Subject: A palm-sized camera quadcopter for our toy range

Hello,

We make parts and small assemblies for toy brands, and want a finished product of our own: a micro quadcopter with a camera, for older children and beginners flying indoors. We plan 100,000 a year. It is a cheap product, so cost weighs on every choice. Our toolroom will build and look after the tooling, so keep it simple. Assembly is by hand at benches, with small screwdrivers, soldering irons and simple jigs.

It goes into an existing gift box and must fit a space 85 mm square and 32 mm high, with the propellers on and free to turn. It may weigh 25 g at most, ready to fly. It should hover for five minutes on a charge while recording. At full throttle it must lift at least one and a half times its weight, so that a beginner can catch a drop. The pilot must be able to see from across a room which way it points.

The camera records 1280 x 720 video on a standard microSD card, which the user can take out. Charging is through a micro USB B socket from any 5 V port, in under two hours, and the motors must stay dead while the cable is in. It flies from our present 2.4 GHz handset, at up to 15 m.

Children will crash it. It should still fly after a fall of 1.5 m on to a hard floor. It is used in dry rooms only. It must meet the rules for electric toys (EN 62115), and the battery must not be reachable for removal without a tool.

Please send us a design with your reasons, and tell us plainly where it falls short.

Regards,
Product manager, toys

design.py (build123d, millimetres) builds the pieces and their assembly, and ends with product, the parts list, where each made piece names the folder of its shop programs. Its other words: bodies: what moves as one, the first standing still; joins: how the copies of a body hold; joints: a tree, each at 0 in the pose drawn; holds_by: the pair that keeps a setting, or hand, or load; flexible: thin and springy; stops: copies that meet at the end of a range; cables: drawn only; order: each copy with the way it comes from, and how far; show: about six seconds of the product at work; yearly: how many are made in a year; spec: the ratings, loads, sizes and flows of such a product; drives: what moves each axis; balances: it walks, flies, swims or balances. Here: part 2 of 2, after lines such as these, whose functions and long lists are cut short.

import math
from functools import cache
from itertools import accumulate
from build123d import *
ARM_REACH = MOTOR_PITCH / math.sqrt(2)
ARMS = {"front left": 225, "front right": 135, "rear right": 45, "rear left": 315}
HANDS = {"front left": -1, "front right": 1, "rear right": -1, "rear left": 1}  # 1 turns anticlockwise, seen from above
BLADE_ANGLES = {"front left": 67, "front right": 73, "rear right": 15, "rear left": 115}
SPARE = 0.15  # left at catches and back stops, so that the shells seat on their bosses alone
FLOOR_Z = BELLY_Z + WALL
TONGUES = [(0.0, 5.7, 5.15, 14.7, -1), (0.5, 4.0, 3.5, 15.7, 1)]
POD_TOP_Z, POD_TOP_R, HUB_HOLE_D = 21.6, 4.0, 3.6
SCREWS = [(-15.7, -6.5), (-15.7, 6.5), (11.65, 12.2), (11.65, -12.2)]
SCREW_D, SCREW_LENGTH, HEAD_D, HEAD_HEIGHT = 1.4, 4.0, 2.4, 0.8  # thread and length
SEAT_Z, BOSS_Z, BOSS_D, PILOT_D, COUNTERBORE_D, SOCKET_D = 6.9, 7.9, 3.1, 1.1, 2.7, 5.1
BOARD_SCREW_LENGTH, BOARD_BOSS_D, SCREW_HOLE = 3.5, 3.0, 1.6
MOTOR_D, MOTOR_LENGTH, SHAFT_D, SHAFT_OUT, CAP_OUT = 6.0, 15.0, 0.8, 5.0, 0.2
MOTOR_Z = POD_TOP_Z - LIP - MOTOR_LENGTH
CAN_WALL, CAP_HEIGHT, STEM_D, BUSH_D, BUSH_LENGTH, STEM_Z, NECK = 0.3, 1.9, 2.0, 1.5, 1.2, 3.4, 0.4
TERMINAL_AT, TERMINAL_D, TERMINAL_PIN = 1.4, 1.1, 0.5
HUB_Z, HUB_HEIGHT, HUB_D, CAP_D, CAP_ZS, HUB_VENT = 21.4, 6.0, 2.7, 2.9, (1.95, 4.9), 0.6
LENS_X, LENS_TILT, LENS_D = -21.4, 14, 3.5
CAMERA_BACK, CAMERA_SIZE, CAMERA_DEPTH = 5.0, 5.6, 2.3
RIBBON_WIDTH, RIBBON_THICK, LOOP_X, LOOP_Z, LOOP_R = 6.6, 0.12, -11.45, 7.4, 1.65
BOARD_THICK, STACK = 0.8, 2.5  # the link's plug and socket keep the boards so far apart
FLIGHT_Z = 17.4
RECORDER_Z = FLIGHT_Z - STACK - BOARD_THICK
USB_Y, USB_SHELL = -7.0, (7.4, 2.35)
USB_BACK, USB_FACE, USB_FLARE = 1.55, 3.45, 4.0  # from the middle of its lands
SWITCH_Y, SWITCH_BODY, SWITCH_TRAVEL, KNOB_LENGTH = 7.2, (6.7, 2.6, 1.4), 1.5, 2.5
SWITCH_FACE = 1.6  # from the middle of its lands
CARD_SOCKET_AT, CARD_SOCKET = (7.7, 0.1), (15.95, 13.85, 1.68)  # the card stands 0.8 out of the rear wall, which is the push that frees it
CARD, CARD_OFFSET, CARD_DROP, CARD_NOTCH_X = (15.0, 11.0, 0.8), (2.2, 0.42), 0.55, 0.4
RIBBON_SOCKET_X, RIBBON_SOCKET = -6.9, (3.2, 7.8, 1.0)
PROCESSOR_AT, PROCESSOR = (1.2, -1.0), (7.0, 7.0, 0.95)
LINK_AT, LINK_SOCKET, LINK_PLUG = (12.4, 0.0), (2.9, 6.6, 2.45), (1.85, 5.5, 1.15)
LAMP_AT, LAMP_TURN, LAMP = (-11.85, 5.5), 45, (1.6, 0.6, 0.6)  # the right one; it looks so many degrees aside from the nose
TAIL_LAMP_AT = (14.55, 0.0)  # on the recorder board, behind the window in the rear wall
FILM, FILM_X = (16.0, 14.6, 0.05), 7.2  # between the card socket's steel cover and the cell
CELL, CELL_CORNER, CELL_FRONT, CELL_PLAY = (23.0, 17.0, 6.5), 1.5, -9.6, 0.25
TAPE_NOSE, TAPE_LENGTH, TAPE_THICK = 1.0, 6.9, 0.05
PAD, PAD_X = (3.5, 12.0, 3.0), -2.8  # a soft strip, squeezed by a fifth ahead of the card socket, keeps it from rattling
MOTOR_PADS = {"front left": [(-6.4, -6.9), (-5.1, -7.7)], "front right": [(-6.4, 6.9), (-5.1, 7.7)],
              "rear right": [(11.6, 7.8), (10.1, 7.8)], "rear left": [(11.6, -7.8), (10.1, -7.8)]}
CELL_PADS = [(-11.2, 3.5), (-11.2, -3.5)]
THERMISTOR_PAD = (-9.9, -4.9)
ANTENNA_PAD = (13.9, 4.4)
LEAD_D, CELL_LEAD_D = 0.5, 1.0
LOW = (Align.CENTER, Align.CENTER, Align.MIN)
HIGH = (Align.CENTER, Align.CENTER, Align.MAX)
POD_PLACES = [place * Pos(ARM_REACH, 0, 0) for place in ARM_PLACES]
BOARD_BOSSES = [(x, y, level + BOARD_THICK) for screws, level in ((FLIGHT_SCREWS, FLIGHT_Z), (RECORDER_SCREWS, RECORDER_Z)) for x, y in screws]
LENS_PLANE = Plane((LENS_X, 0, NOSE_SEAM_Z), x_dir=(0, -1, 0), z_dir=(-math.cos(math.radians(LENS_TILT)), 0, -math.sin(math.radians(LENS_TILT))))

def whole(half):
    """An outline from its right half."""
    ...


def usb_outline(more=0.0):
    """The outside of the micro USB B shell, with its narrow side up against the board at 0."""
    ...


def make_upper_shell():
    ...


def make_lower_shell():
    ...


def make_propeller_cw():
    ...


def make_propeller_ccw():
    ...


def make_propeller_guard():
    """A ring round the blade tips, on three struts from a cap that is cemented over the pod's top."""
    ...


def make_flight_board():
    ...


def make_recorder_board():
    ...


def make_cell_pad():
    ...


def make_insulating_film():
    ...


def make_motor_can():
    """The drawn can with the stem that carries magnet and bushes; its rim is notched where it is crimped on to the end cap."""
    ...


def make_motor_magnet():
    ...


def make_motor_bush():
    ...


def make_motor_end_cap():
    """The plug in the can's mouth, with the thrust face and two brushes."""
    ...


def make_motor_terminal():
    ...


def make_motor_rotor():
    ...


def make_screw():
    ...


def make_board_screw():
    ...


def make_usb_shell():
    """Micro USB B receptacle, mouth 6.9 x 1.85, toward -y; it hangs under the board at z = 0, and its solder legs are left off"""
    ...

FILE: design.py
def make_usb_insert():
    """It stops the plug 3.5 behind the shell's face."""
    with BuildPart() as part:
        with BuildSketch(Plane.XZ.offset(-USB_BACK)) as plug:
            Polygon(*usb_outline(-0.25), align=None)
            fillet(plug.vertices(), 0.2)
        extrude(amount=USB_BACK + USB_FACE - 3.5, dir=(0, -1, 0))
        with Locations((0, 0.5, -1.5)):
            Box(5.0, USB_FACE - 0.2, 0.6, align=(Align.CENTER, Align.MAX, Align.CENTER))
        with Locations((0, -0.1, -1.2)), GridLocations(0.65, 1, 5, 1):
            Box(0.3, USB_FACE, 0.4, align=(Align.CENTER, Align.MAX, Align.CENTER), mode=Mode.SUBTRACT)
    return part.part


def make_usb_contact():
    with BuildPart() as part:
        with Locations((0, -0.1, -1.3)):
            Box(0.3, USB_FACE - 0.8, 0.2, align=(Align.CENTER, Align.MAX, Align.CENTER))
    return part.part


def make_switch_body():
    length, width, height = SWITCH_BODY
    with BuildPart() as part:
        with Locations((0, SWITCH_FACE - width / 2, 0)):
            Box(length, width, height, align=HIGH)
        with Locations((0, 0.7, -height / 2)):
            Box(2.6 + SWITCH_TRAVEL, 1.2, 1.1, mode=Mode.SUBTRACT)
            Box(1.36 + SWITCH_TRAVEL, 3, 1.1, align=(Align.CENTER, Align.MIN, Align.CENTER), mode=Mode.SUBTRACT)
    return part.part


def make_switch_knob():
    with BuildPart() as part:
        Box(2.6, 1.1, 1.0)
        Box(1.3, SWITCH_FACE - 0.7 + KNOB_LENGTH, 1.0, align=(Align.CENTER, Align.MIN, Align.CENTER))
        chamfer(part.edges().filter_by(Axis.Z).group_by(Axis.Y)[-1], 0.2)
    return part.part


def make_card_socket():
    """Push-push socket for a microSD card, 15 x 11; it hangs under the board at z = 0."""
    length, width, height = CARD_SOCKET
    with BuildPart() as part:
        with Locations((0.15, 0, 0)):
            Box(length, width, height, align=HIGH)
        with Locations((*CARD_OFFSET, 0.04 - CARD_DROP)):
            Box(CARD[0], CARD[1] + 0.1, CARD[2] + 0.08, align=HIGH, mode=Mode.SUBTRACT)
        # the latch spring, with its nose in the card's notch
        edge = -CARD[1] / 2 - 0.05
        with BuildSketch(Plane((*CARD_OFFSET, 0.04 - CARD_DROP))):
            with Locations((CARD_NOTCH_X - 1.8, edge)):
                Rectangle(7.5, 0.75, align=(Align.CENTER, Align.MAX))
        extrude(amount=-CARD[2] - 0.08, mode=Mode.SUBTRACT)
        with BuildSketch(Plane((*CARD_OFFSET, -CARD_DROP - 0.1))):
            Polygon((CARD_NOTCH_X - 5.7, edge), (CARD_NOTCH_X - 5.7, edge - 0.2), (CARD_NOTCH_X + 1.3, edge - 0.2), (CARD_NOTCH_X + 0.5, edge + 0.45),
                    (CARD_NOTCH_X + 0.05, edge + 0.45), (CARD_NOTCH_X + 0.03, edge), align=None)
        extrude(amount=CARD[2] - 0.2, dir=(0, 0, -1))
    return part.part


def make_card():
    length, width, thickness = CARD
    with BuildPart() as part:
        with BuildSketch() as plan:
            stepped = [(length / 2, 0), (CARD_NOTCH_X + 2.0, 0), (CARD_NOTCH_X + 1.3, 0.7), (CARD_NOTCH_X, 0.7), (CARD_NOTCH_X, 0), (-1.1, 0), (-2.4, 1.3), (-length / 2, 1.3)]
            Polygon((-length / 2, width / 2), (length / 2, width / 2), *[(x, y - width / 2) for x, y in stepped], align=None)
            fillet([v for v in plan.vertices() if abs(v.X) > 7], 0.7)
        extrude(amount=thickness, dir=(0, 0, -1))
        # the ridge for a fingernail
        with Locations((length / 2 - 0.75, 0, -thickness)):
            Box(1.1, width - 1.4, 0.2, align=HIGH)
    return part.part


def make_ribbon_socket():
    length, width, height = RIBBON_SOCKET
    with BuildPart() as part:
        with Locations((-0.3, 0, 0)):
            Box(length, width, height, align=HIGH)
        with Locations((0.2, 0, -height / 2)):
            Box(length, RIBBON_WIDTH + 0.06, RIBBON_THICK - 0.02, align=(Align.MAX, Align.CENTER, Align.CENTER), mode=Mode.SUBTRACT)
    return part.part


def make_video_processor():
    with BuildPart() as part:
        Box(*PROCESSOR, align=LOW)
    return part.part


def make_link_plug():
    """Hirose DF40, 20 ways at 0.4; it hangs under the flight board at z = 0."""
    with BuildPart() as part:
        Box(*LINK_PLUG, align=HIGH)
        chamfer(part.edges().group_by(Axis.Z)[0], 0.15)
    return part.part


def make_link_socket():
    """Its mate for a stack of 2.5, with a funnel that leads the plug in; the contacts are left off"""
    with BuildPart() as part:
        Box(*LINK_SOCKET, align=LOW)
        with Locations((0, 0, STACK - LINK_PLUG[2] - SPARE)):
            Box(LINK_PLUG[0] + 0.04, LINK_PLUG[1] + 0.04, STACK, align=LOW, mode=Mode.SUBTRACT)
        chamfer(part.faces().sort_by(Axis.Z)[-1].inner_wires()[0].edges(), 0.3)
    return part.part


def make_eye_lamp():
    """A side-looking chip LED, with its lens toward -x."""
    length, depth, height = LAMP
    with BuildPart() as part:
        with BuildSketch():
            Rectangle(depth, length)
            with Locations((-depth / 2, 0)):
                Circle(0.58)
        extrude(amount=height)
    return part.part


def make_camera():
    """Sensor block and lens barrel, looking along +z from the nose flat at z = 0."""
    with BuildPart() as part:
        with Locations((0, 0, -CAMERA_BACK)):
            Box(CAMERA_SIZE, CAMERA_SIZE, CAMERA_DEPTH, align=LOW)
            chamfer(part.edges().filter_by(Axis.Z), 0.6)
            Cylinder(2.2, CAMERA_DEPTH + 0.6, align=LOW)
            Cylinder(LENS_D / 2 - 0.06, CAMERA_BACK - 0.3, align=LOW)
        with Locations((0, 0, -0.3)):
            Cylinder(1.0, 0.6, align=HIGH, mode=Mode.SUBTRACT)
    return part.part


def make_lens():
    with BuildPart() as part:
        with BuildSketch(Plane.XZ):
            with BuildLine():
                dome = ThreePointArc((1.0, -0.6), (0.5, -0.42), (0, -0.36))
                Polyline(dome @ 1, (0, -0.9), (1.0, -0.9), dome @ 0)
            make_face()
        revolve(axis=Axis.Z)
    return part.part


def make_camera_ribbon():
    """From the sensor's back down into a loop over the belly's floor, and up into its socket; the stiffener at its tip is left off"""
    start, leave = [LENS_PLANE.from_local_coords((0, y, -CAMERA_BACK - RIBBON_THICK / 2)) for y in (2.0, -1.6)]
    rise_x, level = LOOP_X + LOOP_R, RECORDER_Z - RIBBON_SOCKET[2] / 2
    with BuildPart() as part:
        with BuildSketch(Plane.XZ):
            with BuildLine():
                back = Line((start.X, start.Z), (leave.X, leave.Z))
                Spline(back @ 1, (LOOP_X - LOOP_R - 0.9, 10.4), (LOOP_X - LOOP_R, LOOP_Z), tangents=[back % 1, (0, -1)])
                CenterArc((LOOP_X, LOOP_Z), LOOP_R, 180, 180)
                Line((rise_x, LOOP_Z), (rise_x, level - 0.8))
                CenterArc((rise_x + 0.8, level - 0.8), 0.8, 180, -90)
                Line((rise_x + 0.8, level), (RIBBON_SOCKET_X + 0.2, level))
            trace(line_width=RIBBON_THICK)
        extrude(amount=RIBBON_WIDTH / 2, both=True)
        # it narrows to the sensor's width
        with BuildSketch(Plane.XY):
            Polygon(*whole([(-20, CAMERA_SIZE / 2 - 0.3), (-15.4, CAMERA_SIZE / 2 - 0.3), (-14.0, RIBBON_WIDTH / 2 + 0.1), (0, RIBBON_WIDTH / 2 + 0.1)]), align=None)
        extrude(amount=20, dir=(0, 0, 1), mode=Mode.INTERSECT)
    return part.part


def make_cell():
    """The pouch, with x = 0 at the taped end's nose."""
    with BuildPart() as part:
        with Locations((TAPE_NOSE, 0, TAPE_THICK)):
            Box(*CELL, align=(Align.MIN, Align.CENTER, Align.MIN))
        fillet(part.edges(), CELL_CORNER)
    return part.part


def make_cell_protection():
    """The protection circuit and the thermistor, wrapped to the pouch's end in polyimide tape."""
    with BuildPart() as part:
        Box(TAPE_LENGTH, *[size + 2 * TAPE_THICK for size in CELL[1:]], align=(Align.MIN, Align.CENTER, Align.MIN))
        fillet(part.edges().group_by(Axis.X)[0] + part.edges().filter_by(Axis.X), CELL_CORNER + TAPE_THICK)
        add(make_cell(), mode=Mode.SUBTRACT)
    return part.part


# ================================================================ Places

MOTOR_PLACES = [place * Pos(0, 0, MOTOR_Z) for place in POD_PLACES]
PROPELLER_PLACES = [Pos(pod.position.X, pod.position.Y, HUB_Z) * Rot(0, 0, angle) for pod, angle in zip(POD_PLACES, BLADE_ANGLES.values())]
SWITCH_X = TONGUES[1][0]
USB_PLACE = Pos(0, USB_Y, FLIGHT_Z)
CELL_PLACE = Pos(CELL_FRONT, 0, FLOOR_Z)
LAMP_PLACES = [Pos(LAMP_AT[0], side * LAMP_AT[1], FLIGHT_Z + BOARD_THICK) * Rot(0, 0, -side * LAMP_TURN) for side in (-1, 1)]


# ================================================================ Leads

def lead(diameter, colour, corners):
    """A wire along those corners, each rounded to a little over three diameters."""
    corners = [Vector(c) for c in corners]
    ways = [(b - a).normalized() for a, b in zip(corners, corners[1:])]
    points = [(corners[0], ways[0])]
    for corner, before, after in zip(corners[1:], ways, ways[1:]):
        setback = max(3.15 * diameter * math.tan(math.radians(before.get_angle(after)) / 2), 0.3)
        points += [(corner - before * setback, before), (corner + after * setback, after)]
    points.append((corners[-1], ways[-1]))
    return {"d": diameter, "finish": f"{colour} plastic", "through": [["frame", [round(v, 2) for v in p], [round(v, 2) for v in way]] for p, way in points]}


def motor_lead(name, k):
    """From its terminal round the can's rim and up its inner side, through the forks of the upper arm, and past cell and recorder to the flight board."""
    (x, y), rear = MOTOR_PADS[name][k], name.startswith("rear")
    side, hand = math.copysign(1, y), HANDS[name]
    across, rise = hand * (1, -1)[k], ARM_REACH - MOTOR_D / 2 - 0.35
    pair, level = LEAD_D / 2 * across, 9.55 - 0.6 * k
    way = [(ARM_REACH + TERMINAL_AT - 0.3, (TERMINAL_AT + 0.1) * across, MOTOR_Z - CAP_OUT - 0.3), (ARM_REACH - 0.4, 1.7 * across, 4.55), (rise, pair, 4.55),
           (rise, pair, 16.3), (22.6, pair, 13.0)]
    if rear:
        way += [(19.2, 1.6 * hand, level), (15.6, 1.6 * hand, level)]
        foot = (10.4 - 0.7 * k, side * 9.15)
    else:
        way += [(19.2, pair, 10.7), (15.2, pair, 10.7)]
        foot = (x - 0.3, side * 9.1)
    way = [(Rot(0, 0, ARMS[name]) * Pos(p)).position for p in way]
    way += [(*foot, level + 0.9), (*foot, 14.4), (x, y, FLIGHT_Z - 0.8), (x, y, FLIGHT_Z)]
    return lead(LEAD_D, (("red", "blue") if hand < 0 else ("white", "black"))[k], way)


def cell_lead(pad, diameter, colour, out, bow):
    """From the taped end in a bow beside the ribbon, and up past the recorder's front edge."""
    x, y = pad
    return lead(diameter, colour, [(CELL_FRONT, out, 7.4), (bow, out, 8.2), (bow, out, 13.4), (x, y, FLIGHT_Z - 1.0), (x, y, FLIGHT_Z)])


if __name__ == "__main__":
    cw, ccw, guard, usb_contact, lamp = make_propeller_cw(), make_propeller_ccw(), make_propeller_guard(), make_usb_contact(), make_eye_lamp()
    can, magnet, bush, rotor = make_motor_can(), make_motor_magnet(), make_motor_bush(), make_motor_rotor()
    end_cap, terminal, shell_screw, board_screw = make_motor_end_cap(), make_motor_terminal(), make_screw(), make_board_screw()
    assembly = Compound(children=[
        Location() * make_upper_shell(),  # Upper shell-1
        Location() * make_lower_shell(),  # Lower shell-1
        PROPELLER_PLACES[0] * cw,  # White propeller CW-1
        PROPELLER_PLACES[1] * ccw,  # White propeller CCW-1
        PROPELLER_PLACES[2] * cw,  # Black propeller CW-1
        PROPELLER_PLACES[3] * ccw,  # Black propeller CCW-1
        *[place * Pos(0, 0, POD_TOP_Z) * guard for place in POD_PLACES],  # Propeller guard
        *[place * can for place in MOTOR_PLACES],  # Motor can
        *[place * Pos(0, 0, STEM_Z) * magnet for place in MOTOR_PLACES],  # Motor magnet
        *[place * Pos(0, 0, z) * bush for z in (STEM_Z, MOTOR_LENGTH + NECK - BUSH_LENGTH) for place in MOTOR_PLACES],  # Motor bush
        *[place * end_cap for place in MOTOR_PLACES],  # Motor end cap
        *[place * Pos(TERMINAL_AT, side * TERMINAL_AT, -CAP_OUT) * terminal for side in (-1, 1) for place in MOTOR_PLACES],  # Motor terminal
        *[place * rotor for place in MOTOR_PLACES],  # Motor rotor
        Pos(0, 0, FLIGHT_Z) * make_flight_board(),  # Flight board-1
        USB_PLACE * make_usb_shell(),  # USB socket-1
        USB_PLACE * make_usb_insert(),  # USB socket insert-1
        *[USB_PLACE * Pos(0.65 * k, 0, 0) * usb_contact for k in range(-2, 3)],  # USB socket contact
        Pos(SWITCH_X, SWITCH_Y, FLIGHT_Z) * make_switch_body(),  # Power switch-1
        Pos(SWITCH_X + SWITCH_TRAVEL / 2, SWITCH_Y + 0.7, FLIGHT_Z - SWITCH_BODY[2] / 2) * make_switch_knob(),  # Power switch knob-1
        *[place * lamp for place in LAMP_PLACES],  # Eye lamp
        Pos(*LINK_AT, FLIGHT_Z) * make_link_plug(),  # Link plug-1
        Pos(0, 0, RECORDER_Z) * make_recorder_board(),  # Recorder board-1
        Pos(*PROCESSOR_AT, RECORDER_Z + BOARD_THICK) * make_video_processor(),  # Video processor-1
        Pos(*LINK_AT, RECORDER_Z + BOARD_THICK) * make_link_socket(),  # Link socket-1
        Pos(*TAIL_LAMP_AT, RECORDER_Z + BOARD_THICK) * Rot(0, 0, 180) * lamp,  # Tail lamp-1
        Pos(FILM_X, CARD_SOCKET_AT[1], RECORDER_Z - CARD_SOCKET[2] - FILM[2]) * make_insulating_film(),  # Insulating film-1
        Pos(*CARD_SOCKET_AT, RECORDER_Z) * make_card_socket(),  # Card socket-1
        Pos(*CARD_SOCKET_AT, RECORDER_Z) * Pos(*CARD_OFFSET, -CARD_DROP) * make_card(),  # Memory card-1
        Pos(RIBBON_SOCKET_X, 0, RECORDER_Z) * make_ribbon_socket(),  # Ribbon socket-1
        LENS_PLANE.location * make_camera(),  # Camera-1
        LENS_PLANE.location * make_lens(),  # Camera lens-1
        Location() * make_camera_ribbon(),  # Camera ribbon-1
        CELL_PLACE * make_cell(),  # Cell-1
        CELL_PLACE * make_cell_protection(),  # Cell protection-1
        Pos(PAD_X, 0, RECORDER_Z - PAD[2]) * make_cell_pad(),  # Cell pad-1
        *[Pos(x, y, SEAT_Z) * Rot(180, 0, turn) * shell_screw for (x, y), turn in zip(SCREWS, (10, 35, 25, 15))],  # Screw
        *[Pos(x, y, z - BOARD_THICK) * Rot(180, 0, 0) * board_screw for x, y, z in BOARD_BOSSES],  # Board screw
    ])

MOTOR = "coreless brushed motor 6 x 15, 3.7 V 3 W, 45000 rpm, with leads"
USB = "micro USB B socket Amphenol 10118194-0001LF, flared, 5 V 1.8 A"
SWITCH = "slide switch MSK-12C02 SPDT, side knob 2.5 long, 12 V 0.05 A"
CAMERA = "camera module 1280 x 720 with JPEG output, fixed focus, with 21-way ribbon"
BATTERY = "lithium polymer cell 651723, 3.7 V 0.15 Ah 30C, with protection circuit and 10k thermistor, three leads"
PROPELLERS = ["White propeller CW-1", "White propeller CCW-1", "Black propeller CW-1", "Black propeller CCW-1"]
ROTOR_JOINTS = [f"{name} rotor" for name in ARMS]
UP, DOWN = [0, 0, 1], [0, 0, -1]


def motor_copies(k):
    return [f"Motor {part}-{k}" for part in ("can", "magnet", "end cap", "rotor")] + [f"Motor {part}-{n}" for part in ("bush", "terminal") for n in (k, k + 4)]


def spin(*turns):
    return {joint: 360 * n for joint, n in zip(ROTOR_JOINTS, turns)}


product = {
    "name": "Micro camera quadcopter, a toy drone",
    "yearly": 100000,
    "pieces": {
        "Upper shell": {"folder": "upper_shell", "material": "ABS", "finish": "#1d1d24 plastic"},
        "Lower shell": {"folder": "lower_shell", "material": "ABS", "finish": "#1d1d24 plastic"},
        "White propeller CW": {"folder": "propeller_cw", "material": "PA6", "finish": "white plastic"},
        "Black propeller CW": {"folder": "propeller_cw", "material": "PA6", "finish": "black plastic"},
        "White propeller CCW": {"folder": "propeller_ccw", "material": "PA6", "finish": "white plastic"},
        "Black propeller CCW": {"folder": "propeller_ccw", "material": "PA6", "finish": "black plastic"},
        "Propeller guard": {"folder": "propeller_guard", "material": "ABS", "finish": "#1d1d24 plastic"},
        "Flight board": {"folder": "flight_board", "material": "FR4", "finish": "#14361f plastic"},
        "Recorder board": {"folder": "recorder_board", "material": "FR4", "finish": "#14361f plastic"},
        "Cell pad": {"folder": "cell_pad", "material": "foam", "finish": "dark grey foam"},
        "Insulating film": {"folder": "insulating_film", "material": "PET", "finish": "clear"},
        "Motor can": {"bought": MOTOR, "material": "steel", "finish": "nickel", "grams": 0.65},
        "Motor magnet": {"bought": MOTOR, "material": "NdFeB", "finish": "nickel", "grams": 0.7},
        "Motor bush": {"bought": MOTOR, "material": "sintered bronze", "finish": "bronze", "grams": 0.01},
        "Motor end cap": {"bought": MOTOR, "material": "PBT-GF30", "finish": "black plastic", "grams": 0.05},
        "Motor terminal": {"bought": MOTOR, "material": "brass", "finish": "nickel"},
        "Motor rotor": {"bought": MOTOR, "material": "copper", "finish": "copper", "grams": 0.28},
        "USB socket": {"bought": USB, "material": "stainless steel 304", "finish": "stainless steel", "grams": 0.18},
        "USB socket insert": {"bought": USB, "material": "LCP", "finish": "black plastic", "grams": 0.06},
        "USB socket contact": {"bought": USB, "material": "phosphor bronze", "finish": "gold"},
        "Power switch": {"bought": SWITCH, "material": "brass", "finish": "brass", "grams": 0.07},
        "Power switch knob": {"bought": SWITCH, "material": "PA6", "finish": "black plastic", "grams": 0.01},
        "Eye lamp": {"bought": "side-looking chip LED APA1606, green, 2 V 0.02 A", "material": "epoxy", "finish": "clear"},
        "Tail lamp": {"bought": "side-looking chip LED APA1606, red, 2 V 0.02 A", "material": "epoxy", "finish": "clear"},
        "Link plug": {"bought": "board-to-board plug DF40C-20DP-0.4V", "material": "LCP", "finish": "black plastic", "grams": 0.01},
        "Link socket": {"bought": "board-to-board socket DF40HC(2.5)-20DS-0.4V", "material": "LCP", "finish": "black plastic", "grams": 0.05},
        "Video processor": {"bought": "ESP32-S3-PICO-1-N8R8 processor with 8 MB of frame memory, LGA 7 x 7", "material": "epoxy", "finish": "black plastic", "grams": 0.12},
        "Card socket": {"bought": "microSD push-push socket DM3AT", "material": "stainless steel 304", "finish": "stainless steel", "grams": 0.4},
        "Memory card": {"bought": "microSD card 4 GB", "material": "epoxy", "finish": "black plastic", "grams": 0.25},
        "Ribbon socket": {"bought": "FPC socket FH26 with flip-lock clip, 21 ways at 0.3", "material": "LCP", "finish": "#d8cfb4 plastic", "grams": 0.04},
        "Camera": {"bought": CAMERA, "material": "PC", "finish": "black plastic", "grams": 0.2},
        "Camera lens": {"bought": CAMERA, "material": "acrylic", "finish": "clear", "grams": 0.01},
        "Camera ribbon": {"bought": CAMERA, "material": "polyimide", "finish": "#d9781a plastic", "grams": 0.04, "flexible": True},
        "Cell": {"bought": BATTERY, "material": "laminated foil", "finish": "#dfe0e8 plastic", "grams": 4.2},
        "Cell protection": {"bought": BATTERY, "material": "polyimide", "finish": "#d9a514 plastic", "grams": 0.3},
        "Screw": {"bought": "pan head tapping screw PA1.4 x 4, cross recess", "material": "steel", "finish": "nickel", "grams": 0.06,
                  "threads": [{"male": True, "d": SCREW_D, "pitch": -0.45, "from": [0, 0, 0], "to": [0, 0, -SCREW_LENGTH]}]},
        "Board screw": {"bought": "pan head tapping screw PA1.4 x 3.5, cross recess", "material": "steel", "finish": "nickel", "grams": 0.05,
                        "threads": [{"male": True, "d": SCREW_D, "pitch": -0.45, "from": [0, 0, 0], "to": [0, 0, -BOARD_SCREW_LENGTH]}]},
    },
    "bodies": {"frame": ["Upper shell-1", "Lower shell-1"], "knob": ["Power switch knob-1"],
               **{f"{name} propeller": [propeller_copy, f"Motor rotor-{k}"] for k, (name, propeller_copy) in enumerate(zip(ARMS, PROPELLERS), 1)}},
    "joins": [
        *[[propeller_copy, f"Motor rotor-{k}", "press"] for k, propeller_copy in enumerate(PROPELLERS, 1)],
        *[[f"Motor can-{k}", "Upper shell-1", "press"] for k in range(1, 5)],
        ["Lower shell-1", "Upper shell-1", "snap"],
        *[[f"Propeller guard-{k}", "Upper shell-1", "glue"] for k in range(1, 5)],
        *[[copy, "Flight board-1", "solder"] for copy in ("USB socket-1", "Power switch-1", "Link plug-1", "Eye lamp-1", "Eye lamp-2")],
        *[[copy, "Recorder board-1", "solder"] for copy in ("Video processor-1", "Link socket-1", "Tail lamp-1", "Card socket-1", "Ribbon socket-1")],
        # the film is self-adhesive, and the pad on both faces; the camera takes a spot of hot melt, which peels
        ["Insulating film-1", "Card socket-1", "glue"], ["Cell pad-1", "Recorder board-1", "glue"], ["Cell-1", "Cell pad-1", "glue"],
        ["Camera-1", "Upper shell-1", "glue"],
        ["Camera ribbon-1", "Ribbon socket-1", "clamp"], ["Memory card-1", "Card socket-1", "snap"],
    ],
    "joints": [
        *[{"name": joint, "type": "hinge", "on": "frame", "moves": f"{name} propeller", "at": list(place.position), "axis": [0, 0, HANDS[name]]}
          for joint, name, place in zip(ROTOR_JOINTS, ARMS, PROPELLER_PLACES)],
        {"name": "power", "type": "slide", "on": "frame", "moves": "knob", "at": [SWITCH_X, SWITCH_Y, FLIGHT_Z - SWITCH_BODY[2] / 2], "axis": [-1, 0, 0],
         "range": [0, SWITCH_TRAVEL], "holds_by": ["Power switch-1", "Power switch knob-1"]},
    ],
    "stops": [{"joint": "power", "at": at, "between": ["Power switch knob-1", "Power switch-1"]} for at in (0, SWITCH_TRAVEL)],
    # Direct drive: it hovers at 35,000 rpm on 0.26 mN m a rotor; full power is 0.5 at 45,000 rpm and 0.9 A, and lifts about 1.7 times its weight.
    "drives": [{"joint": joint, "by": [f"Motor can-{k}", f"Motor rotor-{k}"], "rated": 0.0003, "peak": 0.0005, "speed": 45000 * 6} for k, joint in enumerate(ROTOR_JOINTS, 1)],
    "balances": True,
    # CELL, 3.0 to 4.2 V: the cell's red and black leads, 0.13 mm2, to the flight board. It gives 3.9 A at full power and is rated 4.5 A.
    # VBUS, 5 V: the USB socket charges the cell at 0.15 A through U5, which reads the thermistor by the yellow lead. Left eye: charging; right: full; both: fault.
    # VBAT: CELL behind Q5 and the shunt R20. The slide switch turns Q5 on when pushed forward; off, or with the USB cable in, motors and boards are dead.
    # +3V0, 40 mA: U4 on the flight board, for controller, inertial sensor, radio, current amplifier and eye lamps.
    # Motors, 0.9 A each at full speed and 3.1 A stalled: plus on VBAT, minus on Q1 to Q4 (5.7 A) with a flyback diode each; two leads through each arm.
    #   The controller reads the shunt through U6 in every PWM period, holds the sum under 4.5 A, and stops all four if one stalls for 0.2 s.
    # Recorder, 0.25 A: VBAT, ground and the triggers for stills and video by the link's plug and socket; a boost stage to 3.9 V and a regulator hold its 3.3 V
    #   from 2.4 V up, which also feeds the red tail lamp with 0.01 A.
    # Camera: on the recorder by its ribbon, with 2.8 and 1.2 V from there. Antenna: a quarter-wave wire under the canopy.
    "cables": [
        *[motor_lead(name, k) for name in ARMS for k in (0, 1)],
        *[cell_lead(pad, CELL_LEAD_D, colour, math.copysign(4.4, pad[1]), -12.5) for pad, colour in zip(CELL_PADS, ("red", "black"))],
        cell_lead(THERMISTOR_PAD, LEAD_D, "yellow", -5.4, -11.6),
        lead(LEAD_D, "white", [(*ANTENNA_PAD, FLIGHT_Z + BOARD_THICK), (*ANTENNA_PAD, 20.6), (3, 0.6, 21.4), (-6, 0.8, 20.9), (-13.5, 2.4, 18.9)]),
    ],
    # The guards are cemented on first. Then the upper shell lies on its back. The motors go in with their leads toward the arms; these are pressed into the forks, and soldered once the flight
    # board is screwed down. The recorder plugs on to it. The cell's leads are soldered ahead of the recorder's edge, and it is stuck on its pad in a jig.
    "order": [
        {"put": ["Upper shell-1"]},
        {"put": [f"Propeller guard-{k}" for k in range(1, 5)], "from": UP, "travel": 8},
        *[{"put": motor_copies(k), "from": DOWN, "travel": 22} for k in range(1, 5)],
        {"group": "flight", "steps": [
            {"put": ["Flight board-1"]},
            {"put": ["USB socket-1", "USB socket insert-1", *[f"USB socket contact-{k}" for k in range(1, 6)]], "from": DOWN, "travel": 5},
            {"put": ["Power switch-1", "Power switch knob-1"], "from": DOWN, "travel": 5},
            {"put": ["Link plug-1"], "from": DOWN, "travel": 5},
            {"put": ["Eye lamp-1", "Eye lamp-2"], "from": UP, "travel": 5}]},
        {"put": ["@flight"], "from": DOWN, "travel": 20},
        {"put": ["Board screw-1", "Board screw-2"], "from": DOWN, "travel": 20},
        {"group": "recorder", "steps": [
            {"put": ["Recorder board-1"]},
            {"put": ["Video processor-1", "Link socket-1", "Tail lamp-1"], "from": UP, "travel": 5},
            {"put": ["Card socket-1", "Ribbon socket-1"], "from": DOWN, "travel": 5},
            {"put": ["Insulating film-1"], "from": DOWN, "travel": 5},
            {"put": ["Cell pad-1"], "from": DOWN, "travel": 5},
            {"put": ["Camera-1", "Camera lens-1", "Camera ribbon-1"], "from": [-1, 0, 0], "travel": 8}]},
        {"put": ["@recorder"], "from": DOWN, "travel": 20},
        {"put": ["Board screw-3", "Board screw-4"], "from": DOWN, "travel": 20},
        {"put": ["Cell-1", "Cell protection-1"], "from": DOWN, "travel": 15},
        {"put": ["Lower shell-1"], "from": DOWN, "travel": 20},
        {"put": [f"Screw-{k}" for k in range(1, 5)], "from": DOWN, "travel": 12},
        {"put": PROPELLERS, "from": UP, "travel": 8},
        {"put": ["Memory card-1"], "from": [1, 0, 0], "travel": 24},
    ],
    "show": [
        {"move": {"power": SWITCH_TRAVEL}, "seconds": 0.6},
        {"light": True, "seconds": 0.5},
        {"move": spin(1, 1, 1, 1), "seconds": 1.2},
        {"move": spin(5, 5, 5, 5), "seconds": 1.8, "steady": True},
        {"move": spin(8, 8, 10, 10), "seconds": 1.4, "steady": True},
        {"move": spin(13, 11, 15, 13), "seconds": 1.4, "steady": True},
    ],
    # The watts allow for climbs. The hours are for hover, about 7.7 W, on which 85 % of the cell's 0.555 Wh last 0.061 h.
    "spec": {"grams": 23.0, "volts": 3.7, "watts": 8.8, "run_hours": 0.061, "rpm": 45000, "use": "toy"},
}
